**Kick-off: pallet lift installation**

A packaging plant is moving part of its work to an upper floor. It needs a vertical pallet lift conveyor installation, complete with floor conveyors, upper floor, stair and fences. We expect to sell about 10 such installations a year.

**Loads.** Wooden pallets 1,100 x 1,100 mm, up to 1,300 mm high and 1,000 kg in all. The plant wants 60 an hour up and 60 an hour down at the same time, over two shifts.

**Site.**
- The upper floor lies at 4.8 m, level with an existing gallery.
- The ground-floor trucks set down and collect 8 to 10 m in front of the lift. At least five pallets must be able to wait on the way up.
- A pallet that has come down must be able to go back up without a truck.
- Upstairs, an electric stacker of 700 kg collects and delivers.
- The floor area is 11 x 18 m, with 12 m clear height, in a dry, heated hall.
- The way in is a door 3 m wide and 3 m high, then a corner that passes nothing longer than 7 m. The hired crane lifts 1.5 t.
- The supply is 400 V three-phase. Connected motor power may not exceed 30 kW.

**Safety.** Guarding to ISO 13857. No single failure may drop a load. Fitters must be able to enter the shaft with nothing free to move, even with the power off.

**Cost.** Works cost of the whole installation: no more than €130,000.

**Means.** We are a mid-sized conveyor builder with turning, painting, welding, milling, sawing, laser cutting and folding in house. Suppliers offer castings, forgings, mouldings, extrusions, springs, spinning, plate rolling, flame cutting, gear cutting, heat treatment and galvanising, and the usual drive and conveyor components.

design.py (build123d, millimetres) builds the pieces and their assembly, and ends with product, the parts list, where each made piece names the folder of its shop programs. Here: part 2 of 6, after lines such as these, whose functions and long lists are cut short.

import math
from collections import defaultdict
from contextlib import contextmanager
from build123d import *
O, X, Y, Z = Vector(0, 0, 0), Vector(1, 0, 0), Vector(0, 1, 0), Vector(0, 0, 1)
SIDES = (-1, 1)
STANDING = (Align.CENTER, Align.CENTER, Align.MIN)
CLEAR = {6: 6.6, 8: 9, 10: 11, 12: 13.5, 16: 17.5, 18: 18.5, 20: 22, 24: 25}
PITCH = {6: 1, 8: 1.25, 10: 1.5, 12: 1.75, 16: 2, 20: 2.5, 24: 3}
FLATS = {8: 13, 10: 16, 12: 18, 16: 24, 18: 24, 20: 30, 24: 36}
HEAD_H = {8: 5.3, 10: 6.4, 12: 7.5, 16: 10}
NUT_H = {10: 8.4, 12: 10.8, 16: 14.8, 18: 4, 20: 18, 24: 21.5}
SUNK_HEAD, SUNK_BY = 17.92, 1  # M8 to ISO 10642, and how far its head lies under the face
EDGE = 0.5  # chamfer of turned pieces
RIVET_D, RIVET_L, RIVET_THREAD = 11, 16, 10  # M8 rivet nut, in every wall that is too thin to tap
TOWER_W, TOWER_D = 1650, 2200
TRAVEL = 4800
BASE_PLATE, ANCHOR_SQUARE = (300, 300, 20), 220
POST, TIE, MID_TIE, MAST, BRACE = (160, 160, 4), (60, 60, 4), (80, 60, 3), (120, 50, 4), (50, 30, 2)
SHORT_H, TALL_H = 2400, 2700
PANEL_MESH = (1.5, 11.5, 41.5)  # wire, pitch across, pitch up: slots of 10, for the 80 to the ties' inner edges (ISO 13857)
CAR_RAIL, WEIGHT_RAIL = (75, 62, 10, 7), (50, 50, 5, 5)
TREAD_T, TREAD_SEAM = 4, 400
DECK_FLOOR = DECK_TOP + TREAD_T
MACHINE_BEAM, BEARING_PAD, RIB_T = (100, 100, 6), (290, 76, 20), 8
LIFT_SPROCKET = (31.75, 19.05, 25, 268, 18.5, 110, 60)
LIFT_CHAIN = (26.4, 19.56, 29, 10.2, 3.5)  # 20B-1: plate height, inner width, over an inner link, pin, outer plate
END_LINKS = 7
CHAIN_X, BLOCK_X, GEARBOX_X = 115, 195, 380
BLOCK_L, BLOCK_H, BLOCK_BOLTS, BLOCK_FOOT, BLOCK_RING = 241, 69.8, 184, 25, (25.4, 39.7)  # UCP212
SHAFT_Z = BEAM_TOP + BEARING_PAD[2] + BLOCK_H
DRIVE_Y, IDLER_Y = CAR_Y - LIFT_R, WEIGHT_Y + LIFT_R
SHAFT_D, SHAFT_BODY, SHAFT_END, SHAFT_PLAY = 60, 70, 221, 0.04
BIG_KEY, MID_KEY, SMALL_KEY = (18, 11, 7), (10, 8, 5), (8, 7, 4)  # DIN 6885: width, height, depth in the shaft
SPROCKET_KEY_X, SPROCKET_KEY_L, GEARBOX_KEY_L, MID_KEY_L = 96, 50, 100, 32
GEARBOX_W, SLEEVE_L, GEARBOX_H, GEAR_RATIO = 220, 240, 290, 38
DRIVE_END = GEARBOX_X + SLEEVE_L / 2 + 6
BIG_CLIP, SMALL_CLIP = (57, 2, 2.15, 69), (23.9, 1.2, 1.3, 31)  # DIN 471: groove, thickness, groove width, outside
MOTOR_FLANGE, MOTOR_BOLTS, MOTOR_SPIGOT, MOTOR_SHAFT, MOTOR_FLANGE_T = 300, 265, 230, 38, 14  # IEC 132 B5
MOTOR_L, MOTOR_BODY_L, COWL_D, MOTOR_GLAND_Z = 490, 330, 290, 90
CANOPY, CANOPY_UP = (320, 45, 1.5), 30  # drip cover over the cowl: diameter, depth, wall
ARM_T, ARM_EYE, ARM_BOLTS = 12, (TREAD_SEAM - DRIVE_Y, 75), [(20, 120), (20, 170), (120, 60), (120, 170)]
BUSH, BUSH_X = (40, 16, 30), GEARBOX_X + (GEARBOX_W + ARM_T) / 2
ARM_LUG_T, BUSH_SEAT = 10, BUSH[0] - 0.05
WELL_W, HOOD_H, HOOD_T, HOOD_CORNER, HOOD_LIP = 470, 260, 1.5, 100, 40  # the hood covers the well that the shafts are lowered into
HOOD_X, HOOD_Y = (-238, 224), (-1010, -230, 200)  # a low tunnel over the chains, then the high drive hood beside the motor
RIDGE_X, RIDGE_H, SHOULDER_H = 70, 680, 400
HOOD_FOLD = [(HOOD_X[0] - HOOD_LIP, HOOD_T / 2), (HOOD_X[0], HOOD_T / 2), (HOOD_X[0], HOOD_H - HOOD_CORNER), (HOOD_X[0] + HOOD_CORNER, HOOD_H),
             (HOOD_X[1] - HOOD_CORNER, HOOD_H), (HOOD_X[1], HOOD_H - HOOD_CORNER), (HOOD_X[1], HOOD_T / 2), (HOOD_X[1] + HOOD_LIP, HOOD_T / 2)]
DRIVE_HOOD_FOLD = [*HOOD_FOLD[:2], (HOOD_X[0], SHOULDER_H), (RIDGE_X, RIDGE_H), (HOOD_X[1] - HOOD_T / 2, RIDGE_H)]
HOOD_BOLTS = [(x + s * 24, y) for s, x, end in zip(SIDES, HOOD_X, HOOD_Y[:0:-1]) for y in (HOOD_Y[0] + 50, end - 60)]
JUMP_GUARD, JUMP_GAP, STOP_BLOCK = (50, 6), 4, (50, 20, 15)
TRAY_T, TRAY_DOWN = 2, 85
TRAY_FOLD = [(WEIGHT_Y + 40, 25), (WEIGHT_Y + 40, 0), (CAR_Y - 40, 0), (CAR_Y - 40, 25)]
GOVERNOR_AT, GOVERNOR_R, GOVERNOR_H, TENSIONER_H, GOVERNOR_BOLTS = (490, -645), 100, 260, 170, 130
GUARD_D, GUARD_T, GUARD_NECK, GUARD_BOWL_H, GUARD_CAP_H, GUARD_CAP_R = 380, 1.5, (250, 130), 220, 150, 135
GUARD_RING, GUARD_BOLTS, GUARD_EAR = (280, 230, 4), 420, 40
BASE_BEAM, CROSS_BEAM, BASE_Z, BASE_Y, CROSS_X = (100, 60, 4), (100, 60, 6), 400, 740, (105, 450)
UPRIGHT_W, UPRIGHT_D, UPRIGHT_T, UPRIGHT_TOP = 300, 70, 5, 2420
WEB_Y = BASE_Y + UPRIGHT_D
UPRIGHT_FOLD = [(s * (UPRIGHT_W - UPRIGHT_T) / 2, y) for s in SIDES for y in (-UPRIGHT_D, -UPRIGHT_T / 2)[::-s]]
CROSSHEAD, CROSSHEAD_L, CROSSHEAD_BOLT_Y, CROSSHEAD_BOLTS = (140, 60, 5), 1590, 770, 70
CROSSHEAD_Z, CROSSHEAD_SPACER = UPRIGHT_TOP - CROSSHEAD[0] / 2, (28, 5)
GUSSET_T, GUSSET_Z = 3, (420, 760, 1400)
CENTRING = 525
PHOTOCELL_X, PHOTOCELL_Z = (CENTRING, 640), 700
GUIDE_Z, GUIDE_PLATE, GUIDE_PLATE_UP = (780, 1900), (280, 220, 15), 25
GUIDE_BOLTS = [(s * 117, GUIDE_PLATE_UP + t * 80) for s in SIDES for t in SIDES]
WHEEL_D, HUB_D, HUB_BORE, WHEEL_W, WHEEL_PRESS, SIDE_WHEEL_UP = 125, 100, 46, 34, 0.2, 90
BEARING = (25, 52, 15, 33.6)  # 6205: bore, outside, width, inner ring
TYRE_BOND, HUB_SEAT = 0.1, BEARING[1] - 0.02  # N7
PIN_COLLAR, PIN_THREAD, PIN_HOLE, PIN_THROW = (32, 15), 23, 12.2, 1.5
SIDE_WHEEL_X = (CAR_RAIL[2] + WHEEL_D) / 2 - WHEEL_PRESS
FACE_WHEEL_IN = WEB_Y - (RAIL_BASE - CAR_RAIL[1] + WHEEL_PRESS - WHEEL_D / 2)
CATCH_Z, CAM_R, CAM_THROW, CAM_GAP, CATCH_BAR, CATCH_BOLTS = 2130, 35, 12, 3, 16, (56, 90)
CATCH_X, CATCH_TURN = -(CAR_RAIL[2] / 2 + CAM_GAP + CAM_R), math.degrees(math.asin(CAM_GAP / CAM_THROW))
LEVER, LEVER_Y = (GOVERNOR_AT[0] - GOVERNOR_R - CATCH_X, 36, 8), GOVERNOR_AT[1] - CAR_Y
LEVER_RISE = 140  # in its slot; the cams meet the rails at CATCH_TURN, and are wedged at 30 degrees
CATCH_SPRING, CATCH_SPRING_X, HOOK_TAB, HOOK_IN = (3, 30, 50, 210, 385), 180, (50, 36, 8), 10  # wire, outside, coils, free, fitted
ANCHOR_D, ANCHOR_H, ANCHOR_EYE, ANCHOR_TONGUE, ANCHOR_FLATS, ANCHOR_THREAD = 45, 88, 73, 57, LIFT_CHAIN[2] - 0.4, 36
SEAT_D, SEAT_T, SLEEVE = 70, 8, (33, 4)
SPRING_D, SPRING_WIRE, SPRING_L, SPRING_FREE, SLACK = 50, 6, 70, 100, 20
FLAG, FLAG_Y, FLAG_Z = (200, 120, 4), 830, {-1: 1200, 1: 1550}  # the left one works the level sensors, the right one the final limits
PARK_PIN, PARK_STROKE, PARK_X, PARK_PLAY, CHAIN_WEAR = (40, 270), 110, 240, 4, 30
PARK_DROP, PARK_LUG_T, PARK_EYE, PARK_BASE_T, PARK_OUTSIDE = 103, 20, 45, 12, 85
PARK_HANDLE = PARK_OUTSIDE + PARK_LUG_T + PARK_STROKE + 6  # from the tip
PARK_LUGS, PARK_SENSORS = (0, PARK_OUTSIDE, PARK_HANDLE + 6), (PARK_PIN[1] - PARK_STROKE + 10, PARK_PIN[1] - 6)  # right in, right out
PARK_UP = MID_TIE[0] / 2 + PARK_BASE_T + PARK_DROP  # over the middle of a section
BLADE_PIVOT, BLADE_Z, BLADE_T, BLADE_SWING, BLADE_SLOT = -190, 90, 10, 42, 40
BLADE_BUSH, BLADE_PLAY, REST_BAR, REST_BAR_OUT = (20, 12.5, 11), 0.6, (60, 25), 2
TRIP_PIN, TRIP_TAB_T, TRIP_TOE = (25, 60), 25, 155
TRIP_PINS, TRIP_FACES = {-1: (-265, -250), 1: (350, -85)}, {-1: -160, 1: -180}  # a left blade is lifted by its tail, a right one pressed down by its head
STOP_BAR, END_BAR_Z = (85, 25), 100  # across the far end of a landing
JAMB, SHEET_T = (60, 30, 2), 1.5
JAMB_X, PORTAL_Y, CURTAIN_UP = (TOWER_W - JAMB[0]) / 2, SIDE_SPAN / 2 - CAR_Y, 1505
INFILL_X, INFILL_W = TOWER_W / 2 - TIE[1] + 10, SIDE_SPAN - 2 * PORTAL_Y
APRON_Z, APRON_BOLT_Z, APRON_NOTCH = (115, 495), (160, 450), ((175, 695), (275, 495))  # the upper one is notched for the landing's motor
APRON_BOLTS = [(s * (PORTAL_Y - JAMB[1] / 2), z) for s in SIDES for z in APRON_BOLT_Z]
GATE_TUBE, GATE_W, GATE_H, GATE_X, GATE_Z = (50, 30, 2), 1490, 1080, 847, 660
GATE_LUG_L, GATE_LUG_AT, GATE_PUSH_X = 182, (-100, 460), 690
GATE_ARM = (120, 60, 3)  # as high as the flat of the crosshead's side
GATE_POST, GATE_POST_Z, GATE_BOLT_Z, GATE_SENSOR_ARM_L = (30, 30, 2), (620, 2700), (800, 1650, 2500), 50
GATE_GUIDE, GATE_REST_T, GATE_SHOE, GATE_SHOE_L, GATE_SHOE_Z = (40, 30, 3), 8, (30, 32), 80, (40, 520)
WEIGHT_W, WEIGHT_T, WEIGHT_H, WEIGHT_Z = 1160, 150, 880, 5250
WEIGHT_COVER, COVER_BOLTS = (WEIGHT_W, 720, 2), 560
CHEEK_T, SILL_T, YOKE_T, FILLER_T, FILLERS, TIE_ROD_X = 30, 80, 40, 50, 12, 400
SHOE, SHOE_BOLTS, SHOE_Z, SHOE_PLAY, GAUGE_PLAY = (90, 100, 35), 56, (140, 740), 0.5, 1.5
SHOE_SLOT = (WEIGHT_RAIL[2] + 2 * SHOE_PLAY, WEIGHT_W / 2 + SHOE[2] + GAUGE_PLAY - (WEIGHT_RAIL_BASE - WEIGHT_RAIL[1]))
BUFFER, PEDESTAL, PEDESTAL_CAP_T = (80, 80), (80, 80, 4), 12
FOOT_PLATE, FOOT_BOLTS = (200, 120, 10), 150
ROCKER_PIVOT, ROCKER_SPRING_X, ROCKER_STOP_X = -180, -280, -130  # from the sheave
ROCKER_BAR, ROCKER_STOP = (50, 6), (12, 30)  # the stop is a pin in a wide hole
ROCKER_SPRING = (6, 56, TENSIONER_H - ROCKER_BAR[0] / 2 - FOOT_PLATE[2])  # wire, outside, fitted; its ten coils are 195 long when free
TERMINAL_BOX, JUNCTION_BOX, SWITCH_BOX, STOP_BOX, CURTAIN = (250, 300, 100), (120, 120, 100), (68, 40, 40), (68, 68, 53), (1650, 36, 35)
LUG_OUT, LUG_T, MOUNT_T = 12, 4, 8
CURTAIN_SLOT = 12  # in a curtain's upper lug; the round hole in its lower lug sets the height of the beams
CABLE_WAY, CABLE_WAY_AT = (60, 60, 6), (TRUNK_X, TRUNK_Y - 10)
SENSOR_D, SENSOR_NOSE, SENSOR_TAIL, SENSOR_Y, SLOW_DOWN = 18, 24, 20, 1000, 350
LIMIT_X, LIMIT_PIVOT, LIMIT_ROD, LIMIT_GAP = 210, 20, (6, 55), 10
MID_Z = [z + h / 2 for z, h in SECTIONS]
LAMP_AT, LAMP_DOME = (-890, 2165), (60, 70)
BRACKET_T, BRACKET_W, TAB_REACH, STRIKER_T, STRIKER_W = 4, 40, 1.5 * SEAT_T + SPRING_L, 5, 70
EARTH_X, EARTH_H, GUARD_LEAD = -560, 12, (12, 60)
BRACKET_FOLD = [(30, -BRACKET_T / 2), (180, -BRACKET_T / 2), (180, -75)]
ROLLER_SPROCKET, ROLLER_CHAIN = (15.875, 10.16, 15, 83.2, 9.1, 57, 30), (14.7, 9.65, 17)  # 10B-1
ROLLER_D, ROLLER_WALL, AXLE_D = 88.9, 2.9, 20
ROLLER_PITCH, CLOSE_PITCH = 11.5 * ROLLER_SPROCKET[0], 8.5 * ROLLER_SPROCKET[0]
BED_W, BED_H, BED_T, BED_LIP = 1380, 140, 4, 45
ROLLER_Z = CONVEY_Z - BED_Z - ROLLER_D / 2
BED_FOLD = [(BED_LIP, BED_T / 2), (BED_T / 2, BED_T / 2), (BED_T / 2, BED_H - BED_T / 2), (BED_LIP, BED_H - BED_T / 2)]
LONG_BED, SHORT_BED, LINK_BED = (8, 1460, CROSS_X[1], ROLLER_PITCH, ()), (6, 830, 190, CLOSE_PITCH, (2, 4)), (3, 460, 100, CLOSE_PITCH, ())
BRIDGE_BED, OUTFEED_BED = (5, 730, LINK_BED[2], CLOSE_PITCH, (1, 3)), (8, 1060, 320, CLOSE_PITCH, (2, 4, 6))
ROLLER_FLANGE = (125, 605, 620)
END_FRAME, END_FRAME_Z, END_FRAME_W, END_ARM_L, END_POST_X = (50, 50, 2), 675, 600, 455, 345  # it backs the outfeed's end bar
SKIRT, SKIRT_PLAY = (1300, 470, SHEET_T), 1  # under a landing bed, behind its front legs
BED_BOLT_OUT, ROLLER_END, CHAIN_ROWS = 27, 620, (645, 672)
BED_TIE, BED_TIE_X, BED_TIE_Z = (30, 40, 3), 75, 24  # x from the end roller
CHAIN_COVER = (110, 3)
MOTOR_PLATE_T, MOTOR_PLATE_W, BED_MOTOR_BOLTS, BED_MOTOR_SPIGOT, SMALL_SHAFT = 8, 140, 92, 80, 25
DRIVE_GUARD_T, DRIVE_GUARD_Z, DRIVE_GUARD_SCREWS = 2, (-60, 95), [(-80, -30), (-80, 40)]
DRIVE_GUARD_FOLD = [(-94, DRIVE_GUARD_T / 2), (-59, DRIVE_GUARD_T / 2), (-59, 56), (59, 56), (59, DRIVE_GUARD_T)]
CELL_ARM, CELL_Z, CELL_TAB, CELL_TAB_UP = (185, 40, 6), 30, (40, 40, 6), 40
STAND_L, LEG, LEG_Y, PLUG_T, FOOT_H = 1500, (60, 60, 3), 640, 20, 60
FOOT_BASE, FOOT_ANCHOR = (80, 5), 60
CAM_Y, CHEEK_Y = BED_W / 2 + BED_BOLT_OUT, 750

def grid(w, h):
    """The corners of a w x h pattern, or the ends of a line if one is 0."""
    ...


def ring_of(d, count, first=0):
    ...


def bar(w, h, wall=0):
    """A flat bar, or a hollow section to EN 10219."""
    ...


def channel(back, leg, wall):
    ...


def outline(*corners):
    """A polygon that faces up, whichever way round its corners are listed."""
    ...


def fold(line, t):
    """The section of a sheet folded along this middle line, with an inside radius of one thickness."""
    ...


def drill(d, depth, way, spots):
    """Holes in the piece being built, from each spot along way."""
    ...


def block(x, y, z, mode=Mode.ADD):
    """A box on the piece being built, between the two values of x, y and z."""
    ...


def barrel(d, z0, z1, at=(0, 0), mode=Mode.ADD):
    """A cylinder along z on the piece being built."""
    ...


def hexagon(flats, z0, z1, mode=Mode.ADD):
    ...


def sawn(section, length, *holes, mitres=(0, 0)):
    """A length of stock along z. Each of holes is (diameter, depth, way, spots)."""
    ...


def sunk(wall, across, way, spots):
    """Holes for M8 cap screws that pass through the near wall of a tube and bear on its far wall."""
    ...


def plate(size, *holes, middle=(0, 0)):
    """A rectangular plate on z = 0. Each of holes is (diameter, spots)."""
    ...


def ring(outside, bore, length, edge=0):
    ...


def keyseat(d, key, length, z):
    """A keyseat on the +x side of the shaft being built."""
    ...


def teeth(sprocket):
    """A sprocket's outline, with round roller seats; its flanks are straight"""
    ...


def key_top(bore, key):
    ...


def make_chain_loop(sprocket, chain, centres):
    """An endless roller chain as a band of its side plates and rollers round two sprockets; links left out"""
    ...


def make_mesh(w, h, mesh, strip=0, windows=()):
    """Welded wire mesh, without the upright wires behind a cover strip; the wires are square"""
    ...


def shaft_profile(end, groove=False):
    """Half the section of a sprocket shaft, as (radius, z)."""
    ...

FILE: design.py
def make_drive_shaft():
    with BuildPart() as shaft:
        revolve(Plane.XZ * outline(*shaft_profile(DRIVE_END, groove=True)), Axis.Z)
        for s in SIDES:
            keyseat(SHAFT_D, BIG_KEY, SPROCKET_KEY_L, s * SPROCKET_KEY_X)
        keyseat(SHAFT_D, BIG_KEY, GEARBOX_KEY_L, GEARBOX_X)
    return shaft.part


def make_idler_shaft():
    with BuildPart() as shaft:
        revolve(Plane.XZ * outline(*shaft_profile(SHAFT_END)), Axis.Z)
        for s in SIDES:
            keyseat(SHAFT_D, BIG_KEY, SPROCKET_KEY_L, s * SPROCKET_KEY_X)
    return shaft.part


def make_gearbox_spacer():
    return ring(SHAFT_D + 14, SHAFT_D + 0.5, GEARBOX_X - SLEEVE_L / 2 - BLOCK_X - BLOCK_RING[0], EDGE)


def make_pillow_block():
    with BuildPart() as housing:
        with BuildSketch(Plane.XZ.offset(BLOCK_H)):
            RectangleRounded(BLOCK_L, 70, 20)
            with Locations(*grid(BLOCK_BOLTS, 0)):
                SlotOverall(25, 20, mode=Mode.SUBTRACT)
        extrude(amount=-BLOCK_FOOT)
        with BuildSketch():
            Circle(68)
            Polygon((-72, -50), (72, -50), (68, 0), (-68, 0), align=None)
        extrude(amount=22.5, both=True)
        Cylinder(3.5, 75, rotation=(-90, 0, 0), align=STANDING)  # grease nipple
        barrel(75.7, -35, 35, mode=Mode.SUBTRACT)
        for s in SIDES:
            barrel(104, s * 13.5, s * 23, mode=Mode.SUBTRACT)  # the seals lie deep
    return housing.part


def make_pillow_block_ring():
    with BuildPart() as piece:
        barrel(75.6, -BLOCK_RING[1], BLOCK_RING[0])
        barrel(SHAFT_D, -BLOCK_RING[1], BLOCK_RING[0], mode=Mode.SUBTRACT)
        chamfer(piece.edges().filter_by(GeomType.CIRCLE), 0.6)
        drill(10, 40, X, [(0, 0, -30)])
    return piece.part


def make_gearbox_housing():
    with BuildPart() as housing:
        with BuildSketch(Plane.YZ):
            with Locations((0, 30)):
                RectangleRounded(300, 340, 30)
        extrude(amount=GEARBOX_W / 2, both=True)
        barrel(200, 200, GEARBOX_H)
        barrel(MOTOR_FLANGE, GEARBOX_H - 20, GEARBOX_H)
        barrel(MOTOR_SPIGOT + 0.05, GEARBOX_H - 5, GEARBOX_H, mode=Mode.SUBTRACT)
        barrel(70.1, 0, GEARBOX_H, mode=Mode.SUBTRACT)
        barrel(90.1, 170, 190, mode=Mode.SUBTRACT)  # input bearing
        drill(256, 150, X, [(-75, 0, 0)])  # oil room
        drill(85.1, GEARBOX_W, X, [(-GEARBOX_W / 2, 0, 0)])
        for s in SIDES:
            drill(130, 3, X * -s, [(s * GEARBOX_W / 2, 0, 0)])  # lip seals
        barrel(18, 200, 222, at=(0, -115))  # breather
        drill(12, 20, -Z, [(x, y, GEARBOX_H) for x, y in ring_of(MOTOR_BOLTS, 4, 45)])
        drill(12, 24, -X, [(GEARBOX_W / 2, y, z) for y, z in ARM_BOLTS])
    return housing.part


def make_gearbox_output():
    with BuildPart() as output:
        Cylinder(42.5, SLEEVE_L, rotation=(0, 90, 0))
        Cylinder(50, 149.8, rotation=(0, 90, 0))
        Cylinder(120, 60, rotation=(0, 90, 0))  # the wheel; teeth left out
        drill(SHAFT_D, SLEEVE_L, X, [(-SLEEVE_L / 2, 0, 0)])
        block((-SLEEVE_L, SLEEVE_L), (-BIG_KEY[0] / 2, BIG_KEY[0] / 2), (0, key_top(SHAFT_D, BIG_KEY) + 0.4), Mode.SUBTRACT)
    return output.part


def make_gearbox_input():
    with BuildPart() as piece:
        barrel(50, 120.2, 160)
        barrel(90, 170.05, 189.95)
        barrel(70, 160, GEARBOX_H - 6)
        barrel(MOTOR_SHAFT + 0.03, GEARBOX_H - 84, GEARBOX_H, mode=Mode.SUBTRACT)
        block((0, 22.3), (-5, 5), (GEARBOX_H - 84, GEARBOX_H), Mode.SUBTRACT)
    return piece.part


def make_hoist_motor_stator():
    with BuildPart() as stator:
        barrel(MOTOR_SPIGOT, -4, 0)
        barrel(MOTOR_FLANGE, 0, MOTOR_FLANGE_T)
        barrel(226, 0, MOTOR_BODY_L)
        with BuildSketch(Plane.XY.offset(50)):
            with PolarLocations(0, 2, angular_range=180):
                with GridLocations(0, 22, 1, 7):
                    Rectangle(COWL_D, 5)  # cooling fins
            Circle(COWL_D / 2 - 2, mode=Mode.INTERSECT)
        extrude(amount=MOTOR_BODY_L - 50)
        block((-70, 70), (80, 215), (MOTOR_GLAND_Z, 240))  # terminal box
        block((-74, 74), (215, 225), (MOTOR_GLAND_Z - 4, 244))
        barrel(131, 40, MOTOR_BODY_L - 40, mode=Mode.SUBTRACT)
        barrel(80, 22, MOTOR_BODY_L - 22, mode=Mode.SUBTRACT)
        barrel(40.2, -4, MOTOR_BODY_L, mode=Mode.SUBTRACT)
        drill(CLEAR[12], MOTOR_FLANGE_T, Z, [(x, y, 0) for x, y in ring_of(MOTOR_BOLTS, 4, 45)])
    return stator.part


def make_hoist_motor_rotor():
    with BuildPart() as rotor:
        barrel(MOTOR_SHAFT, -80, 0)
        block((0, 22), (-5, 5), (-75, -8))
        barrel(40, 0, MOTOR_BODY_L)
        barrel(48, 40.1, MOTOR_BODY_L - 40.1)
        barrel(130, 100, 230)
        barrel(30, MOTOR_BODY_L, MOTOR_L - 12)
        with Locations((0, 0, MOTOR_L - 28)):
            with PolarLocations(0, 3):
                Box(230, 3, 28)  # fan
    return rotor.part


def make_hoist_motor_bearing():
    return ring(80, 40.05, 18, 1)


def make_hoist_brake():
    with BuildPart() as brake:
        barrel(165, 0, 66)
        barrel(144, 0, 12.3, mode=Mode.SUBTRACT)
        barrel(34, 0, 66, mode=Mode.SUBTRACT)
        block((80, 135), (-6, 6), (40, 52))  # hand release
    return brake.part


def make_hoist_brake_disc():
    return ring(140, 30, 12)


def make_hoist_encoder():
    return ring(90, 30.2, 40, 1)


def make_hoist_motor_cowl():
    with BuildPart() as cowl:
        barrel(COWL_D, MOTOR_BODY_L - 20, MOTOR_L)
        fillet(cowl.edges().sort_by(Axis.Z)[-1], 14)
        offset(amount=-2, openings=cowl.faces().sort_by(Axis.Z)[0])
        with Locations((0, 0, MOTOR_L)):
            with GridLocations(20, 86, 9, 2):
                Box(10, 76, 6, mode=Mode.SUBTRACT)  # air grille
        drill(14, COWL_D, Y, [(0, 0, MOTOR_BODY_L + 86)])  # for the encoder's lead
        (d, depth, wall), top = CANOPY, MOTOR_L + CANOPY_UP
        barrel(d, top - wall, top)
        add(Pos(0, 0, top - depth) * ring(d, d - 2 * wall, depth))
        for spot in ring_of(COWL_D - 60, 4):
            barrel(12, MOTOR_L, top, spot)
    return cowl.part


def make_torque_arm():
    y, z = ARM_EYE
    with BuildPart() as arm:
        extrude(outline((-5, 95), (100, 42), (y + 40, 42), (y + 40, z + 35), (140, 190), (-5, 190)), ARM_T)
        fillet(arm.edges().filter_by(Axis.Z), 20)
        drill(CLEAR[12], ARM_T, Z, [(*spot, 0) for spot in ARM_BOLTS])
        drill(BUSH_SEAT, ARM_T, Z, [(y, z, 0)])
    return arm.part


def make_torque_bush():
    with BuildPart() as bush:
        barrel(BUSH[0], -11, 11)
        barrel(24, -BUSH[2] / 2, BUSH[2] / 2)
        barrel(BUSH[1] + 0.2, -BUSH[2], BUSH[2], mode=Mode.SUBTRACT)
    return bush.part


def make_torque_lug():
    foot = DECK_FLOOR - SHAFT_Z - ARM_EYE[1]
    with BuildPart() as lug:
        extrude(outline((-60, foot), (60, foot), (25, 30), (-25, 30)), ARM_LUG_T)
        drill(CLEAR[16], ARM_LUG_T, Z, [O])
    return lug.part


def hood(line, front, back):
    """Its y is up, and its z runs forward from the middle of the tower."""
    with BuildPart() as piece:
        extrude(Pos(0, 0, -back) * fold(line, HOOD_T), back - front)
        drill(CLEAR[10], HOOD_T, Y, [(x, 0, -y) for x, y in HOOD_BOLTS])
    return piece.part


def make_hood_top():
    return hood(HOOD_FOLD, HOOD_Y[0], HOOD_Y[1] - HOOD_T)


def make_drive_hood():
    return hood(DRIVE_HOOD_FOLD, *HOOD_Y[1:])


DRIVE_HOOD_END = [*DRIVE_HOOD_FOLD[1:-1], (HOOD_X[1], RIDGE_H), HOOD_FOLD[-2]]


def hood_end(corners, chain_way=False):
    with BuildPart() as end:
        with BuildSketch():
            add(outline(*corners))
            offset(amount=HOOD_T / 2, kind=Kind.INTERSECTION)
            if chain_way:
                RectangleRounded(2 * BLOCK_X, 2 * (HOOD_H - HOOD_CORNER), 20, mode=Mode.SUBTRACT)
        extrude(amount=HOOD_T)
    return end.part


def make_hood_front():
    return hood_end(HOOD_FOLD[1:-1])


def make_drive_hood_front():
    return hood_end(DRIVE_HOOD_END, chain_way=True)


def make_drive_hood_back():
    return hood_end(DRIVE_HOOD_END)


def make_hood_right_side():
    """Closes the drive hood beside the motor, and is notched for the shaft."""
    size = (HOOD_Y[2] - HOOD_Y[1], RIDGE_H + HOOD_T / 2, HOOD_T)
    return plate(size, (SHAFT_D + 24, [(DRIVE_Y, SHAFT_Z - DECK_FLOOR)]), middle=(sum(HOOD_Y[1:]) / 2, size[1] / 2))


def make_drip_tray():
    with BuildPart() as tray:
        extrude(fold(TRAY_FOLD, TRAY_T), BLOCK_X - MACHINE_BEAM[1] / 2, both=True)
    return tray.part


def make_bearing_stop_block():
    return plate(STOP_BLOCK)


def make_chain_jump_guard():
    return sawn(bar(*JUMP_GUARD), HOOD_X[1] - HOOD_X[0] - HOOD_T)


def make_governor():
    """Its foot, cheeks, axle and switch."""
    with BuildPart() as stand:
        block((-70, 70), (-85, 85), (0, FOOT_PLATE[2]))
        drill(CLEAR[8], FOOT_PLATE[2], Z, [(x, y, 0) for x, y in grid(0, GOVERNOR_BOLTS)])
        for s in SIDES:
            extrude(Plane.XZ.offset(s * 19 - 3) * outline((-70, 0), (70, 0), (30, GOVERNOR_H + 30), (-30, GOVERNOR_H + 30)), 6)
        with Locations((0, 0, GOVERNOR_H)):
            Cylinder(10, 56, rotation=(90, 0, 0))
        block((-15, 15), (22, 50), (40, 110))
    return stand.part


def make_rope_tensioner():
    """The stand, with the pivot and the stop pin of the arm."""
    toe, top = ROCKER_STOP_X + 20, TENSIONER_H + 30
    with BuildPart() as stand:
        block((ROCKER_SPRING_X - 35, toe), (-85, 85), (0, FOOT_PLATE[2]))
        drill(CLEAR[12], FOOT_PLATE[2], Z, [(ROCKER_PIVOT, y, 0) for _, y in grid(0, GOVERNOR_BOLTS)])
        barrel(40, 0, 2 * FOOT_PLATE[2], (ROCKER_SPRING_X, 0))  # centres the spring
        for s in SIDES:
            extrude(Plane.XZ.offset(s * 25.1 - 3) * outline((ROCKER_PIVOT - 55, 0), (toe, 0), (toe, top), (ROCKER_PIVOT - 30, top)), 6)
        for x, d in ((ROCKER_PIVOT, 20), (ROCKER_STOP_X, ROCKER_STOP[0])):
            with Locations((x, 0, TENSIONER_H)):
                Cylinder(d / 2, 64, rotation=(90, 0, 0))
    return stand.part


def make_tensioner_arm():
    """Two bars, joined by the sheave's axle at the origin and by the spring's seat."""
    (height, t), seat = ROCKER_BAR, (ROCKER_SPRING_X - 30, ROCKER_SPRING_X + 30)
    with BuildPart() as arm:
        for s in SIDES:
            block((seat[0], height / 2), (s * 16, s * (16 + t)), (-height / 2, height / 2))
        Cylinder(10, 56, rotation=(90, 0, 0))
        block(seat, (-30, 30), (-height / 2, 8 - height / 2))
        barrel(36, -height / 2 - 8, -height / 2, (ROCKER_SPRING_X, 0))
        for x, d in ((ROCKER_PIVOT, 20.1), (ROCKER_STOP_X, ROCKER_STOP[1])):
            drill(d, 60, Y, [(x, -30, 0)])
    return arm.part


def make_tensioner_spring():
    wire, outside, fitted = ROCKER_SPRING
    return ring(outside, outside - 2 * wire, fitted)


def make_sheave():
    with BuildPart() as sheave:
        barrel(2 * GOVERNOR_R + 10, -10, 10)
        barrel(50, -15.9, 15.9)
        revolve(Plane.XZ * outline((GOVERNOR_R - 4, -3), (GOVERNOR_R + 6, -6), (GOVERNOR_R + 6, 6), (GOVERNOR_R - 4, 3)), Axis.Z, mode=Mode.SUBTRACT)
        barrel(20.1, -16, 16, mode=Mode.SUBTRACT)
        drill(44, 20, Z, [(x, y, -10) for x, y in ring_of(116, 5)])
    return sheave.part


def make_governor_guard_ring():
    outside, bore, t = GUARD_RING
    with BuildPart() as piece:
        with BuildSketch():
            Circle(outside / 2)
            with PolarLocations(GUARD_BOLTS / 4, 3):
                SlotCenterToCenter(GUARD_BOLTS / 2, GUARD_EAR)
            Circle(bore / 2, mode=Mode.SUBTRACT)
            with PolarLocations(GUARD_BOLTS / 2, 3):
                Circle(CLEAR[8] / 2, mode=Mode.SUBTRACT)
        extrude(amount=t)
    return piece.part


def make_governor_guard_shell():
    with BuildPart() as shell:
        add(ring(GUARD_NECK[0], GUARD_NECK[0] - 2 * GUARD_T, GUARD_NECK[1]))
        drill(GUARD_LEAD[0], GUARD_D, Y, [Z * GUARD_LEAD[1]])  # for the switch's lead
    return shell.part


def guard_bowl_line():
    """The inside of the bowl, from its axis to its rim: a flat foot, a small corner, and one long arc."""
    corner, lean = 8, 32
    with BuildLine() as inside:
        foot = Line((0, 0), (GUARD_NECK[0] / 2, 0))
        knee = JernArc(foot @ 1, (1, 0), corner, 90 - lean)
        belly = JernArc(knee @ 1, knee % 1, (GUARD_D / 2 - GUARD_T - (knee @ 1).X) / (1 - math.cos(math.radians(lean))), lean)
        Line(belly @ 1, (GUARD_D / 2 - GUARD_T, GUARD_BOWL_H))
    return inside.wire()


def guard_cap_line():
    with BuildLine() as inside:
        FilletPolyline((0, 0), (GUARD_D / 2 - GUARD_T, 0), (GUARD_D / 2 - GUARD_T, GUARD_CAP_H), radius=GUARD_CAP_R)
    return inside.wire()


def spun_shell(inside, hole=0):
    with BuildPart() as shell:
        with BuildSketch(Plane.XZ):
            with BuildLine():
                add(inside.offset_2d(GUARD_T, side=Side.RIGHT))
            make_face()
        revolve(axis=Axis.Z)
        if hole:
            barrel(hole, -GUARD_T, 0, mode=Mode.SUBTRACT)
    return shell.part


def make_governor_guard_bowl():
    return spun_shell(guard_bowl_line(), GUARD_RING[1])


def make_governor_guard_cap():
    return spun_shell(guard_cap_line())


# Carriage

def make_base_beam():
    out = BED_W / 2 + BED_BOLT_OUT - BASE_Y + BASE_BEAM[1] / 2
    return sawn(bar(*BASE_BEAM), LONG_BED[1], *sunk(BASE_BEAM[2], BASE_BEAM[0], X, [(-BASE_BEAM[0] / 2, out, LONG_BED[1] / 2 + s * LONG_BED[2]) for s in SIDES]))


def make_base_cross_beam():
    return sawn(bar(*CROSS_BEAM), 2 * (BASE_Y - BASE_BEAM[1]))


def make_upright():
    slot = -LEVER_Y - WEB_Y
    with BuildPart() as upright:
        extrude(Pos(0, 0, BASE_Z) * fold(UPRIGHT_FOLD, UPRIGHT_T), UPRIGHT_TOP - BASE_Z)
        for z in GUIDE_Z:
            with BuildSketch(Plane.XZ):
                with Locations((0, z + GUIDE_PLATE_UP)):
                    RectangleRounded(180, 190, 10)
            extrude(amount=UPRIGHT_T, mode=Mode.SUBTRACT)
            drill(CLEAR[12], UPRIGHT_T, -Y, [(x, 0, z + up) for x, up in GUIDE_BOLTS])
        drill(CLEAR[12], UPRIGHT_T, -Y, [(x, 0, CATCH_Z + up) for x, up in grid(*CATCH_BOLTS)])
        drill(26, UPRIGHT_T, -Y, [(s * CATCH_X, 0, CATCH_Z) for s in SIDES])
        drill(CLEAR[16], UPRIGHT_W, X, [(-UPRIGHT_W / 2, CROSSHEAD_BOLT_Y - WEB_Y, CROSSHEAD_Z + s * CROSSHEAD_BOLTS / 2) for s in SIDES])
        block((-UPRIGHT_W, UPRIGHT_W), (slot - 7, slot + 7), (CATCH_Z - LEVER[1] / 2, CATCH_Z + LEVER_RISE), Mode.SUBTRACT)
    return upright.part


def make_gusset():
    foot, knee, top = GUSSET_Z
    with BuildPart() as gusset:
        extrude(outline((UPRIGHT_W / 2, foot), (LONG_BED[1] / 2, foot), (LONG_BED[1] / 2, knee), (UPRIGHT_W / 2 + 40, top), (UPRIGHT_W / 2, top)), GUSSET_T)
        drill(CLEAR[SENSOR_D], GUSSET_T, Z, [(x, PHOTOCELL_Z, 0) for x in PHOTOCELL_X])
    return gusset.part


def make_crosshead():
    bolts = [(x, CROSSHEAD[1] / 2, CROSSHEAD_L / 2 + z) for x, z in grid(CROSSHEAD_BOLTS, 2 * CROSSHEAD_BOLT_Y)]
    return sawn(bar(*CROSSHEAD), CROSSHEAD_L, (CLEAR[16], CROSSHEAD[1], -Y, bolts), (CLEAR[24], CROSSHEAD[0], -X, [(CROSSHEAD[0] / 2, 0, CROSSHEAD_L / 2)]))


def make_crosshead_spacer():
    d, wall = CROSSHEAD_SPACER
    return ring(d, d - 2 * wall, CROSSHEAD[1] - 2 * CROSSHEAD[2])


def make_landing_flag():
    return plate(FLAG)


def make_guide_plate():
    with BuildPart() as piece:
        add(plate(GUIDE_PLATE, (12, GUIDE_BOLTS), (PIN_HOLE, [(s * SIDE_WHEEL_X, SIDE_WHEEL_UP + PIN_THROW) for s in SIDES]), middle=(0, GUIDE_PLATE_UP)))
        with BuildSketch():
            with Locations((-21, 0)):
                RectangleRounded(88, 120, 8)  # the face wheel looks through here
        extrude(amount=GUIDE_PLATE[2], mode=Mode.SUBTRACT)
    return piece.part


def make_guide_lug():
    return plate((80, FACE_WHEEL_IN + 26, GUIDE_PLATE[2]), (PIN_HOLE, [(PIN_THROW, 0)]), middle=(0, FACE_WHEEL_IN / 2 - 13))


def pin_profile():
    """Collar, bearing seat and circlip groove, as (radius, z)."""
    r, collar, clip = (BEARING[0] - 0.01) / 2, PIN_COLLAR[0] / 2, PIN_COLLAR[1] + WHEEL_W
    return [(0, 0), (collar, 0), (collar, PIN_COLLAR[1]), (r, PIN_COLLAR[1]), (r, clip), (SMALL_CLIP[0] / 2, clip),
            (SMALL_CLIP[0] / 2, clip + SMALL_CLIP[2]), (r, clip + SMALL_CLIP[2]), (r, clip + 4), (r - 1, clip + 5), (0, clip + 5)]


def make_eccentric_pin():
    """One bolt from inside the carriage holds it, so that it comes out sideways with its wheel."""
    with BuildPart() as pin:
        revolve(Plane.XZ * outline(*pin_profile()), Axis.Z)
        drill(12, PIN_THREAD, Z, [X * PIN_THROW])
        drill(10.3, PIN_THREAD + 6, Z, [X * PIN_THROW])
        drill(6, PIN_COLLAR[0], -X, [(PIN_COLLAR[0] / 2, 0, PIN_COLLAR[1] / 2)])  # for the bar that sets the play
    return pin.part


def make_wheel_hub():
    with BuildPart() as hub:
        barrel(HUB_D, 0, WHEEL_W)
        barrel(HUB_BORE, 0, WHEEL_W, mode=Mode.SUBTRACT)
        for z in (0, WHEEL_W - BEARING[2]):
            barrel(HUB_SEAT, z, z + BEARING[2], mode=Mode.SUBTRACT)
        rims = hub.edges().filter_by(GeomType.CIRCLE).group_by(Axis.Z)
        chamfer(rims[0] + rims[-1], EDGE)
    return hub.part


def make_wheel_tyre():
    return ring(WHEEL_D, HUB_D + TYRE_BOND, WHEEL_W - 4)


def make_wheel_spacer():
    """It stands between the inner rings, so that the circlip doesn't load the balls."""
    return ring(PIN_COLLAR[0], BEARING[0] + 0.2, WHEEL_W - 2 * BEARING[2])


def make_bearing_inner_ring():
    return ring(BEARING[3], BEARING[0], BEARING[2], 0.6)


def make_bearing_outer_ring():
    return ring(BEARING[1], BEARING[3] + 0.1, BEARING[2], 0.6)


def make_catch_shaft():
    return sawn(bar(CATCH_BAR, CATCH_BAR), 2 * (WEB_Y + 50))


def make_catch_lever():
    with BuildPart() as lever:
        with BuildSketch():
            with Locations((LEVER[0] / 2, 0)):
                RectangleRounded(LEVER[0] + LEVER[1], LEVER[1], 6)
            Rectangle(CATCH_BAR + 0.3, CATCH_BAR + 0.3, mode=Mode.SUBTRACT)
            with Locations((LEVER[0], 0)):
                Circle(6, mode=Mode.SUBTRACT)  # eye for the governor rope
            with Locations((CATCH_SPRING_X - CATCH_X, HOOK_IN - LEVER[1] / 2)):
                Circle(4, mode=Mode.SUBTRACT)  # for the spring's hook
        extrude(amount=LEVER[2])
    return lever.part


def make_catch_spring_tab():
    return plate(HOOK_TAB, (8, [(CATCH_SPRING_X - UPRIGHT_W / 2, -HOOK_IN)]), middle=(HOOK_TAB[0] / 2, -HOOK_TAB[1] / 2))


def make_catch_spring():
    """It is hooked into the lever and the tab; coils and hooks are left out"""
    wire, outside, _, _, fitted = CATCH_SPRING
    return ring(outside, outside - 2 * wire, fitted)


def make_catch_block(hand):
    """The housing and fixed jaw of a safety gear; hand is the side on which its wedge cam lies."""
    jaw = CAR_RAIL[2] / 2 + 2
    with BuildPart() as piece:
        block((-50 * hand, 100 * hand), (-65, 65), (0, 68))
        block((-jaw * hand, 86 * hand), (-65, 65), (29.9, 60.1), Mode.SUBTRACT)
        block((-jaw, jaw), (-65, 65), (25, 68), Mode.SUBTRACT)
        barrel(30.1, 0, 30, at=(-CATCH_X * hand, 0), mode=Mode.SUBTRACT)
        drill(12, 20, Z, [(x, y, 0) for x, y in grid(*CATCH_BOLTS)])
    return piece.part


def make_catch_cam(hand):
    x, half = -CATCH_X * hand, CATCH_BAR / 2 + 0.05
    with BuildPart() as cam:
        barrel(30, 1, 30, at=(x, 0))
        barrel(2 * CAM_R, 30, 60, at=(x, -CAM_THROW))
        block((x - half, x + half), (-half, half), (0, 50.2), Mode.SUBTRACT)
    return cam.part


def make_chain_anchor():
    with BuildPart() as anchor:
        barrel(ANCHOR_D, 0, ANCHOR_H)
        chamfer(anchor.edges().filter_by(GeomType.CIRCLE), 1)
        for s in SIDES:
            block((s * ANCHOR_FLATS / 2, s * ANCHOR_D), (-ANCHOR_D, ANCHOR_D), (ANCHOR_TONGUE, ANCHOR_H), Mode.SUBTRACT)
        drill(LIFT_CHAIN[3] + 0.1, ANCHOR_D, X, [(-ANCHOR_D / 2, 0, ANCHOR_EYE)])
        drill(24, ANCHOR_THREAD, Z, [O])
        drill(24 - PITCH[24], ANCHOR_THREAD + 3 * PITCH[24], Z, [O])
    return anchor.part

def make_lift_chain_end():
    pitch, roller = LIFT_SPROCKET[:2]
    height, inner, over, pin, plate_t = LIFT_CHAIN
    with BuildPart() as chain:
        for k in range(END_LINKS):
            z0, z1 = (inner / 2, over / 2) if k % 2 else (over / 2, over / 2 + plate_t)
            with BuildSketch(Plane.XY.offset(z0), Plane.XY.offset(-z1)):
                with Locations(((k + 0.5) * pitch, 0)):
                    SlotCenterToCenter(pitch, height if k % 2 else height - 2)
            extrude(amount=z1 - z0)
        for k in range(END_LINKS + 1):
            barrel(pin, -over / 2 - 6, over / 2 + 6, at=(k * pitch, 0))
            if k:
                barrel(roller, -inner / 2, inner / 2, at=(k * pitch, 0))
    return chain.part


def make_lift_chain():
    """Its run over both sprockets, as a band; the two falls change in length, so they are among the cables and not in its grams"""
    height, inner, over, _, plate_t = LIFT_CHAIN
    with BuildPart() as chain:
        add(make_chain_loop(LIFT_SPROCKET, (height, inner, over + 2 * plate_t), DRIVE_Y - IDLER_Y))
        split(bisect_by=Plane.ZX)
        extrude(chain.faces().group_by(Axis.Y)[0], 2 * LIFT_SPROCKET[0])
    return chain.part


def make_spring_seat():
    return ring(SEAT_D, CLEAR[24], SEAT_T)


def make_stop_sleeve():
    return ring(SLEEVE[0], SLEEVE[0] - 2 * SLEEVE[1], SPRING_L)


def make_slack_spring():
    return ring(SPRING_D, SPRING_D - 2 * SPRING_WIRE, SPRING_L)


def make_maintenance_pin():
    d, length = PARK_PIN
    with BuildPart() as pin:
        barrel(d, 0, length)
        drill(12, d, -X, [(d / 2, 0, PARK_HANDLE)])
    return pin.part


def make_maintenance_pin_lug():
    with BuildPart() as lug:
        add(plate((PARK_DROP + PARK_EYE, 2 * PARK_EYE, PARK_LUG_T), (PARK_PIN[0] + 0.6, [(0, 0)]), middle=((PARK_EYE - PARK_DROP) / 2, 0)))
        drill(8, PARK_EYE, X, [Z * PARK_LUG_T / 2])
    return lug.part


def make_maintenance_pin_base():
    length = PARK_LUGS[-1] + PARK_LUG_T
    return plate((length, 2 * PARK_EYE, PARK_BASE_T), middle=(length / 2, 0))


def make_pin_sensor_plate():
    start, end = PARK_OUTSIDE, PARK_SENSORS[1] + BRACKET_W / 2
    return plate((end - start, BRACKET_W, BRACKET_T), (CLEAR[SENSOR_D], [(x, 0) for x in PARK_SENSORS]), middle=((start + end) / 2, 0))


def make_carriage_eye():
    length = PARK_EYE + PARK_X - UPRIGHT_W / 2 + 70
    return plate((length, 2 * PARK_EYE, PARK_LUG_T), (PARK_PIN[0] + 2 * PARK_PLAY, [(0, 0)]), middle=(length / 2 - PARK_EYE, 0))


def make_weight_eye():
    """Its hole is long, since the weight hangs lower as the chains wear."""
    pin = MID_Z[0] + PARK_UP - (WEIGHT_Z - TRAVEL + WEIGHT_H)
    with BuildPart() as eye:
        with BuildSketch():
            Rectangle(2 * PARK_EYE, pin + CHAIN_WEAR + PARK_EYE, align=(Align.CENTER, Align.MIN))
            with Locations((0, pin + CHAIN_WEAR / 2)):
                SlotCenterToCenter(CHAIN_WEAR, PARK_PIN[0] + 2 * PARK_PLAY, rotation=90, mode=Mode.SUBTRACT)
        extrude(amount=PARK_LUG_T)
    return eye.part


# Pallet stops

BLADE_BOLTS = [(BLADE_PIVOT, 0), (BLADE_PIVOT + BLADE_SLOT, 0)]


def blade_angle(end):
    """How far the blade at this end of a bed is tipped when the bed opposite is level."""
    x, y = TRIP_PINS[end]
    arm, level = math.hypot(x, y), TRIP_FACES[end] - end * TRIP_PIN[0] / 2
    return abs(math.degrees(math.asin(level / arm) - math.asin(y / arm)))


def make_trip_tab():
    top, bottom = TRIP_FACES[-1], TRIP_FACES[1]
    with BuildPart() as tab:
        with BuildSketch():
            add(outline((-80, 20), (-80, bottom), (TRIP_TOE, bottom), (TRIP_TOE, top), (-30, top), (-30, 20)))
            fillet(vertices(), 8)
        extrude(amount=TRIP_TAB_T)
    return tab.part


def make_trip_pin():
    with BuildPart() as pin:
        barrel(TRIP_PIN[0], 0, TRIP_PIN[1])
    return pin.part


def make_landing_stop_bush():
    return ring(*BLADE_BUSH, EDGE)


def make_landing_stop_blade():
    with BuildPart() as blade:
        with BuildSketch():
            add(outline((0, 36), (-360, -102), (-320, -280), (-170, -280), (-40, -30), (270, -30), (325, -110), (375, -110), (375, -60), (300, 20), (300, 105), (200, 105)))
            fillet(vertices(), 10)
            Circle((BLADE_BUSH[0] + BLADE_PLAY) / 2, mode=Mode.SUBTRACT)
            with BuildLine(mode=Mode.PRIVATE):
                swing = CenterArc(O, BLADE_SLOT, 0, BLADE_SWING)
            SlotArc(swing.edge(), BLADE_BUSH[0] + BLADE_PLAY, mode=Mode.SUBTRACT)
        extrude(amount=BLADE_T)
        drill(TRIP_PIN[0] + 0.3, BLADE_T, Z, [(x, y, 0) for x, y in TRIP_PINS.values()])
    return blade.part


def make_blade_rest_bar():
    return plate((BED_W, *REST_BAR), (12, BLADE_BOLTS))


def make_landing_end_bar():
    return plate((BED_W + 2 * BED_LIP, *STOP_BAR))


# Openings and landing gate

def jamb(height, bolts):
    return sawn(bar(*JAMB), height - 2 * TIE[0], (RIVET_D, JAMB[2], -X, [(JAMB[0] / 2, 0, z - BASE_PLATE[2] - TIE[0]) for z in bolts]))


def make_short_jamb():
    return jamb(SHORT_H, APRON_BOLT_Z)


def make_tall_jamb():
    return jamb(TALL_H, APRON_BOLT_Z + GATE_BOLT_Z)


def infill(height):
    """Closes the opening beside the counterweight's lane."""
    return plate((INFILL_W, height - 2 * TIE[0], SHEET_T), middle=(INFILL_W / 2, 0))


def make_short_infill():
    return infill(SHORT_H)


def make_tall_infill():
    return infill(TALL_H)


def make_apron():
    return plate((2 * PORTAL_Y, APRON_Z[1] - APRON_Z[0], SHEET_T), (CLEAR[8], APRON_BOLTS), middle=(0, sum(APRON_Z) / 2))


def make_landing_apron():
    with BuildPart() as apron:
        add(make_apron())
        block(*APRON_NOTCH, (0, SHEET_T), Mode.SUBTRACT)
    return apron.part


def make_gate_stile():
    return sawn(bar(*GATE_TUBE), GATE_H, (RIVET_D, GATE_TUBE[2], -X, [(GATE_TUBE[0] / 2, 0, z) for z in GATE_SHOE_Z]))


def make_gate_rail():
    return sawn(bar(*GATE_TUBE), GATE_W - 2 * GATE_TUBE[0])


def make_gate_lug():
    return sawn(bar(*GATE_TUBE), GATE_LUG_L)


def make_gate_mesh():
    return make_mesh(GATE_W - 70, GATE_H - 70, PANEL_MESH)


def make_gate_post():
    foot, top = GATE_POST_Z
    return sawn(bar(*GATE_POST), top - foot, *sunk(GATE_POST[2], GATE_POST[0], -X, [(GATE_POST[0] / 2, 0, z - foot) for z in GATE_BOLT_Z]))


def make_gate_guide():
    return sawn(channel(*GATE_GUIDE), GATE_POST_Z[1] - GATE_Z)


def make_gate_rest():
    """Closes a guide's foot; the shut gate stands on it."""
    return plate((*GATE_GUIDE[:2], GATE_REST_T))


def make_gate_sensor_arm():
    return sawn(bar(*GATE_POST), GATE_SENSOR_ARM_L)


def make_gate_shoe():
    with BuildPart() as shoe:
        extrude(bar(*GATE_SHOE), GATE_SHOE_L)
        with Locations(Plane((GATE_SHOE[0] / 2, 0, GATE_SHOE_L / 2), z_dir=X)):
            CounterSinkHole(CLEAR[8] / 2, SUNK_HEAD / 2 + SUNK_BY, counter_sink_angle=90)
    return shoe.part


def make_gate_arm():
    reach = GATE_PUSH_X - CHAIN_X - CROSSHEAD[1] / 2
    return sawn(bar(*GATE_ARM), reach + BUFFER[0] / 2, (CLEAR[12], GATE_ARM[2], -X, [(GATE_ARM[0] / 2, 0, reach)]))


# Counterweight

WEIGHT_INSIDE = WEIGHT_W - 2 * CHEEK_T
SILL_HOLES = [Vector(SILL_T / 2, 0, WEIGHT_INSIDE / 2 + s * TIE_ROD_X) for s in SIDES]
COVER_Z = WEIGHT_H - WEIGHT_COVER[1] / 2


def make_weight_sill():
    return sawn(bar(SILL_T, WEIGHT_T), WEIGHT_INSIDE, (16, 36, -X, SILL_HOLES), (14, 44, -X, SILL_HOLES))


def make_weight_yoke():
    spots = [(YOKE_T / 2, 0, WEIGHT_INSIDE / 2 + s * x) for s in SIDES for x in (CHAIN_X, TIE_ROD_X)]
    return sawn(bar(YOKE_T, WEIGHT_T), WEIGHT_INSIDE, (CLEAR[24], YOKE_T, -X, spots))


def make_weight_cheek():
    shoes = [(CHEEK_T / 2, s * SHOE_BOLTS / 2, z) for s in SIDES for z in SHOE_Z]
    cover = [(0, -WEIGHT_T / 2, COVER_Z + s * COVER_BOLTS / 2) for s in SIDES]
    return sawn(bar(CHEEK_T, WEIGHT_T), WEIGHT_H, (10, CHEEK_T, -X, shoes), (8, 18, Y, cover), (6.8, 23, Y, cover))


def make_weight_filler():
    return plate((WEIGHT_INSIDE - 20, WEIGHT_T - 4, FILLER_T), (20, grid(2 * TIE_ROD_X, 0)))


def make_weight_cover():
    return plate(WEIGHT_COVER, (CLEAR[8], grid(WEIGHT_W - CHEEK_T, COVER_BOLTS)))


def make_weight_shoe():
    with BuildPart() as piece:
        add(plate(SHOE, (CLEAR[10], grid(SHOE_BOLTS, 0))))
        block((-SHOE_SLOT[0] / 2, SHOE_SLOT[0] / 2), (-SHOE[1], SHOE[1]), (SHOE[2] - SHOE_SLOT[1], SHOE[2]), Mode.SUBTRACT)
    return piece.part


# Electrics

def lugs(size):
    return grid(size[0] + 2 * LUG_OUT, 0)


def make_housing(size):
    """A switch or box on z = 0, with a chamfered top and a screw lug at each end."""
    with BuildPart() as housing:
        Box(*size, align=STANDING)
        chamfer(housing.edges().group_by(Axis.Z)[-1], 2)
        Box(size[0] + 4 * LUG_OUT - 6, 20, LUG_T, align=STANDING)
        drill(CLEAR[6], LUG_T, Z, [(x, y, 0) for x, y in lugs(size)])
    return housing.part


def make_light_curtain():
    with BuildPart() as curtain:
        add(make_housing(CURTAIN))
        with BuildSketch():
            with Locations(lugs(CURTAIN)[1]):
                SlotOverall(CURTAIN_SLOT, CLEAR[6])
        extrude(amount=LUG_T, mode=Mode.SUBTRACT)
    return curtain.part


def make_stop_box():
    return make_housing(STOP_BOX)


def make_stop_button():
    with BuildPart() as button:
        barrel(24, 0, 20)
        barrel(40, 20, 34)
        fillet(button.edges().sort_by(Axis.Z)[-1], 6)
    return button.part


def make_signal_lamp():
    d, height = LAMP_DOME
    with BuildPart() as lamp:
        add(make_housing(SWITCH_BOX))
        barrel(d, SWITCH_BOX[2], SWITCH_BOX[2] + height)
        fillet(lamp.edges().sort_by(Axis.Z)[-1], d / 3)
    return lamp.part


def make_isolator():
    """Its handle is drawn as part of it"""
    top = JUNCTION_BOX[2]
    with BuildPart() as isolator:
        add(make_housing(JUNCTION_BOX))
        barrel(64, top, top + 10)
        block((-35, 35), (-7, 7), (top, top + 32))
    return isolator.part


def make_limit_switch():
    with BuildPart() as switch:
        add(make_housing(SWITCH_BOX))
        barrel(8.1, SWITCH_BOX[2] - 15, SWITCH_BOX[2], at=(-LIMIT_PIVOT, 0), mode=Mode.SUBTRACT)
    return switch.part


def make_limit_switch_lever():
    with BuildPart() as lever:
        barrel(8, -15, 1)
        barrel(16, 1, 13)
        with Locations((0, 0, 7)):
            Cylinder(LIMIT_ROD[0] / 2, LIMIT_ROD[1], rotation=(0, -90, 0), align=STANDING)
    return lever.part


def make_sensor():
    """An M18 x 1 barrel with its back nut on z = 0, looking along -z."""
    with BuildPart() as sensor:
        barrel(SENSOR_D, -SENSOR_NOSE, SENSOR_TAIL)
        hexagon(FLATS[SENSOR_D], 0, NUT_H[SENSOR_D])
        with Locations((0, 0, SENSOR_TAIL - 8)):
            Cylinder(6, 30, rotation=(0, 90, 0), align=STANDING)  # angled M12 plug
    return sensor.part


def make_earth_stud():
    with BuildPart() as stud:
        barrel(20, 0, EARTH_H)
        hexagon(FLATS[8], EARTH_H, EARTH_H + HEAD_H[8])
    return stud.part


def grommet(hole, wall):
    """Lines a hole in a wall that lies on z = 0."""
    with BuildPart() as piece:
        extrude(hole, wall)
        for z in (-2, wall):
            with BuildSketch(Plane.XY.offset(z)):
                add(hole)
                offset(amount=1)
            extrude(amount=2)
        with BuildSketch(Plane.XY.offset(-2)):
            add(hole)
            offset(amount=-2.5)
        extrude(amount=wall + 4, mode=Mode.SUBTRACT)
    return piece.part


def make_guard_grommet():
    return grommet(Circle(GUARD_LEAD[0] / 2), GUARD_T)


def make_deck_grommet():
    return grommet(RectangleRounded(*CABLE_WAY), TREAD_T)


def make_sensor_bracket():
    with BuildPart() as bracket:
        extrude(fold(BRACKET_FOLD, BRACKET_T), BRACKET_W / 2, both=True)
        drill(CLEAR[SENSOR_D], 2 * BRACKET_T, X, [(BRACKET_FOLD[1][0] - BRACKET_T, SENSOR_Y - TOWER_D / 2 + MAST[1], 0)])
    return bracket.part


def make_sensor_tab():
    return plate((TAB_REACH + 20, BRACKET_W, BRACKET_T), (CLEAR[SENSOR_D], [(0, 0)]), middle=(TAB_REACH / 2 - 10, 0))


def mount(size, width, tail=0):
    """A welded plate for a housing, longer by tail at its -x end."""
    return plate((size[0] + 4 * LUG_OUT + tail, width, MOUNT_T), (6, lugs(size)), middle=(-tail / 2, 0))


def make_terminal_box_plate():
    return mount(TERMINAL_BOX, 100, 65)


def make_junction_box_plate():
    return mount(JUNCTION_BOX, 80)


def make_switch_plate():
    return mount(SWITCH_BOX, 50)


def make_limit_switch_plate():
    return mount(SWITCH_BOX, 50, 120)


def make_curtain_plate():
    return mount(CURTAIN, BRACKET_W)


# Roller beds

def roller_places(bed):
    return [(k - (bed[0] - 1) / 2) * bed[3] for k in range(bed[0])]


def bed_frame(bed):
    with BuildPart() as frame:
        extrude(fold(BED_FOLD, BED_T), bed[1] / 2, both=True)
        drill(CLEAR[12], BED_T, X, [(0, ROLLER_Z, z) for z in roller_places(bed)])
        drill(RIVET_D, BED_H, Y, [(BED_BOLT_OUT, 0, s * bed[2]) for s in SIDES])
    return frame.part


def make_long_bed_frame():
    with BuildPart() as frame:
        add(bed_frame(LONG_BED))
        drill(RIVET_D, BED_T, Y, [X * BED_BOLT_OUT])  # for a landing's middle stand
    return frame.part


def make_short_bed_frame():
    return bed_frame(SHORT_BED)


def make_link_bed_frame():
    return bed_frame(LINK_BED)


def make_bridge_bed_frame():
    return bed_frame(BRIDGE_BED)


def make_outfeed_bed_frame():
    return bed_frame(OUTFEED_BED)


def chain_cover(bed):
    return plate((bed[1], *CHAIN_COVER), (CLEAR[8], grid(2 * bed[2], 0)), middle=(0, BED_LIP - BED_BOLT_OUT - CHAIN_COVER[0] / 2))


def make_long_chain_cover():
    return chain_cover(LONG_BED)


def make_short_chain_cover():
    return chain_cover(SHORT_BED)


def make_link_chain_cover():
    return chain_cover(LINK_BED)


def make_bridge_chain_cover():
    return chain_cover(BRIDGE_BED)


def make_outfeed_chain_cover():
    return chain_cover(OUTFEED_BED)


def make_bed_tie():
    return sawn(bar(*BED_TIE), BED_W)


def make_motor_plate():
    half, tie_x, tie_y = MOTOR_PLATE_W / 2, BED_TIE_X, ROLLER_PITCH - ROLLER_Z + BED_TIE_Z
    with BuildPart() as piece:
        extrude(outline((-half - 25, -half), (half, -half), (half, 45), (tie_x + 35, tie_y - 30), (tie_x + 35, tie_y), (-half - 25, tie_y)), MOTOR_PLATE_T)
        block((tie_x - BED_TIE[1] / 2 - 0.15, tie_x + BED_TIE[1] / 2 + 0.15), (tie_y - BED_TIE[0] / 2, tie_y), (0, MOTOR_PLATE_T), Mode.SUBTRACT)
        drill(BED_MOTOR_SPIGOT + 0.5, MOTOR_PLATE_T, Z, [O])
        drill(CLEAR[8], MOTOR_PLATE_T, Z, [(x, y, 0) for x, y in grid(BED_MOTOR_BOLTS, BED_MOTOR_BOLTS)])
        drill(6, MOTOR_PLATE_T, Z, [(x, y, 0) for x, y in DRIVE_GUARD_SCREWS])
    return piece.part


def make_drive_chain_guard():
    low, high = DRIVE_GUARD_Z
    with BuildPart() as guard:
        extrude(Pos(0, 0, low) * fold(DRIVE_GUARD_FOLD, DRIVE_GUARD_T), high - low)
        drill(CLEAR[6], DRIVE_GUARD_T, Y, [(x, 0, z) for x, z in DRIVE_GUARD_SCREWS])
    return guard.part


def make_photocell_arm():
    return plate(CELL_ARM, (CLEAR[SENSOR_D], [(0, 0)]), middle=(BED_W / 2 - CENTRING - CELL_ARM[0] / 2, 0))


def make_photocell_tab():
    return plate(CELL_TAB, (CLEAR[SENSOR_D], [(0, 0)]))


def make_roller():
    with BuildPart() as roller:
        barrel(ROLLER_D, 15 - BED_W / 2, ROLLER_END)
        barrel(50, ROLLER_END, CHAIN_ROWS[1] + 8)
        for z in CHAIN_ROWS:
            extrude(Pos(0, 0, z) * teeth(ROLLER_SPROCKET), ROLLER_SPROCKET[4] / 2, both=True)
        barrel(ROLLER_D - 2 * ROLLER_WALL, 35 - BED_W / 2, ROLLER_END - 20, mode=Mode.SUBTRACT)
        barrel(AXLE_D + 0.1, -BED_W / 2, BED_W / 2, mode=Mode.SUBTRACT)
    return roller.part


def make_flanged_roller():
    d, inside, outside = ROLLER_FLANGE
    with BuildPart() as roller:
        add(make_roller())
        for s in SIDES:
            revolve(Plane.XZ * outline((ROLLER_D / 2 - 1, s * inside), (d / 2, s * (outside - 5)), (d / 2, s * outside), (ROLLER_D / 2 - 1, s * outside)), Axis.Z)
    return roller.part


def make_roller_axle():
    with BuildPart() as axle:
        barrel(AXLE_D, -BED_W / 2, BED_W / 2)
        for s in SIDES:
            drill(12, 22, Z * -s, [(0, 0, s * BED_W / 2)])
    return axle.part


def make_bed_motor():
    with BuildPart() as motor:
        barrel(BED_MOTOR_SPIGOT, 0, 3)
        with BuildSketch():
            RectangleRounded(130, 130, 20)
        extrude(amount=-130)
        barrel(126, -300, -130)
        with Locations((0, 0, -220)):
            with PolarLocations(0, 6, angular_range=180):
                Box(142, 4, 160)  # cooling fins
        barrel(146, -420, -300)  # cowl over brake and fan
        chamfer(motor.edges().sort_by(Axis.Z)[0], 10)
        block((-45, 45), (-115, -50), (-260, -160))  # terminal box
        barrel(SMALL_SHAFT + 5.1, -100, 3, mode=Mode.SUBTRACT)
        drill(8, 16, -Z, [(x, y, 0) for x, y in grid(BED_MOTOR_BOLTS, BED_MOTOR_BOLTS)])
    return motor.part


def make_bed_motor_shaft():
    shoulder = CHAIN_ROWS[0] - ROLLER_SPROCKET[4] / 2 - ROLLER_END + MOTOR_PLATE_T
    with BuildPart() as shaft:
        barrel(SMALL_SHAFT + 5, -99.9, shoulder)
        barrel(SMALL_SHAFT, shoulder, 60)
        chamfer(shaft.edges().sort_by(Axis.Z)[-1], 1)
        block((0, key_top(SMALL_SHAFT, SMALL_KEY)), (-SMALL_KEY[0] / 2, SMALL_KEY[0] / 2), (31, 57))
    return shaft.part


def stand_beam(length, bolts):
    return sawn(bar(*BASE_BEAM), length, *sunk(BASE_BEAM[2], BASE_BEAM[0], X, [(-BASE_BEAM[0] / 2, 0, length / 2 + s * bolts) for s in SIDES]))


def make_bed_stand_beam():
    return stand_beam(STAND_L, CAM_Y)


def make_link_stand_beam():
    return stand_beam(*LINK_BED[1:3])


def make_leg():
    return sawn(bar(*LEG), BASE_Z - FOOT_H - PLUG_T)


def make_leg_plug():
    return plate((*LEG[:2], PLUG_T), (16, [(0, 0)]))


def make_levelling_foot(lug):
    d, t = FOOT_BASE
    with BuildPart() as foot:
        with BuildSketch():
            Circle(d / 2)
            if lug:
                with Locations((FOOT_ANCHOR / 2, 0)):
                    SlotCenterToCenter(FOOT_ANCHOR, 30)
                with Locations((FOOT_ANCHOR, 0)):
                    Circle(CLEAR[10] / 2, mode=Mode.SUBTRACT)
        extrude(amount=t)
        with Locations(Z * t):
            Cone(25, 14, 9, align=STANDING)
        barrel(16, t, 110)
        hexagon(FLATS[16], FOOT_H - NUT_H[16], FOOT_H)
    return foot.part


def make_landing_skirt():
    """It is notched round the beams of the three stands."""
    with BuildPart() as skirt:
        with BuildSketch():
            Rectangle(*SKIRT[:2], align=(Align.CENTER, Align.MAX))
            with GridLocations(LONG_BED[2], 0, 3, 1):
                Rectangle(BASE_BEAM[1] + 2 * SKIRT_PLAY, 2 * (BASE_BEAM[0] + SKIRT_PLAY), mode=Mode.SUBTRACT)
        extrude(amount=SKIRT[2])
    return skirt.part


def make_end_stop_post():
    return sawn(bar(*PEDESTAL), END_FRAME_Z - END_FRAME[0] / 2 - FOOT_PLATE[2])


def make_end_stop_bar():
    return sawn(bar(*END_FRAME), END_FRAME_W - END_FRAME[1])


def make_end_stop_arm():
    return sawn(bar(*END_FRAME), END_ARM_L)
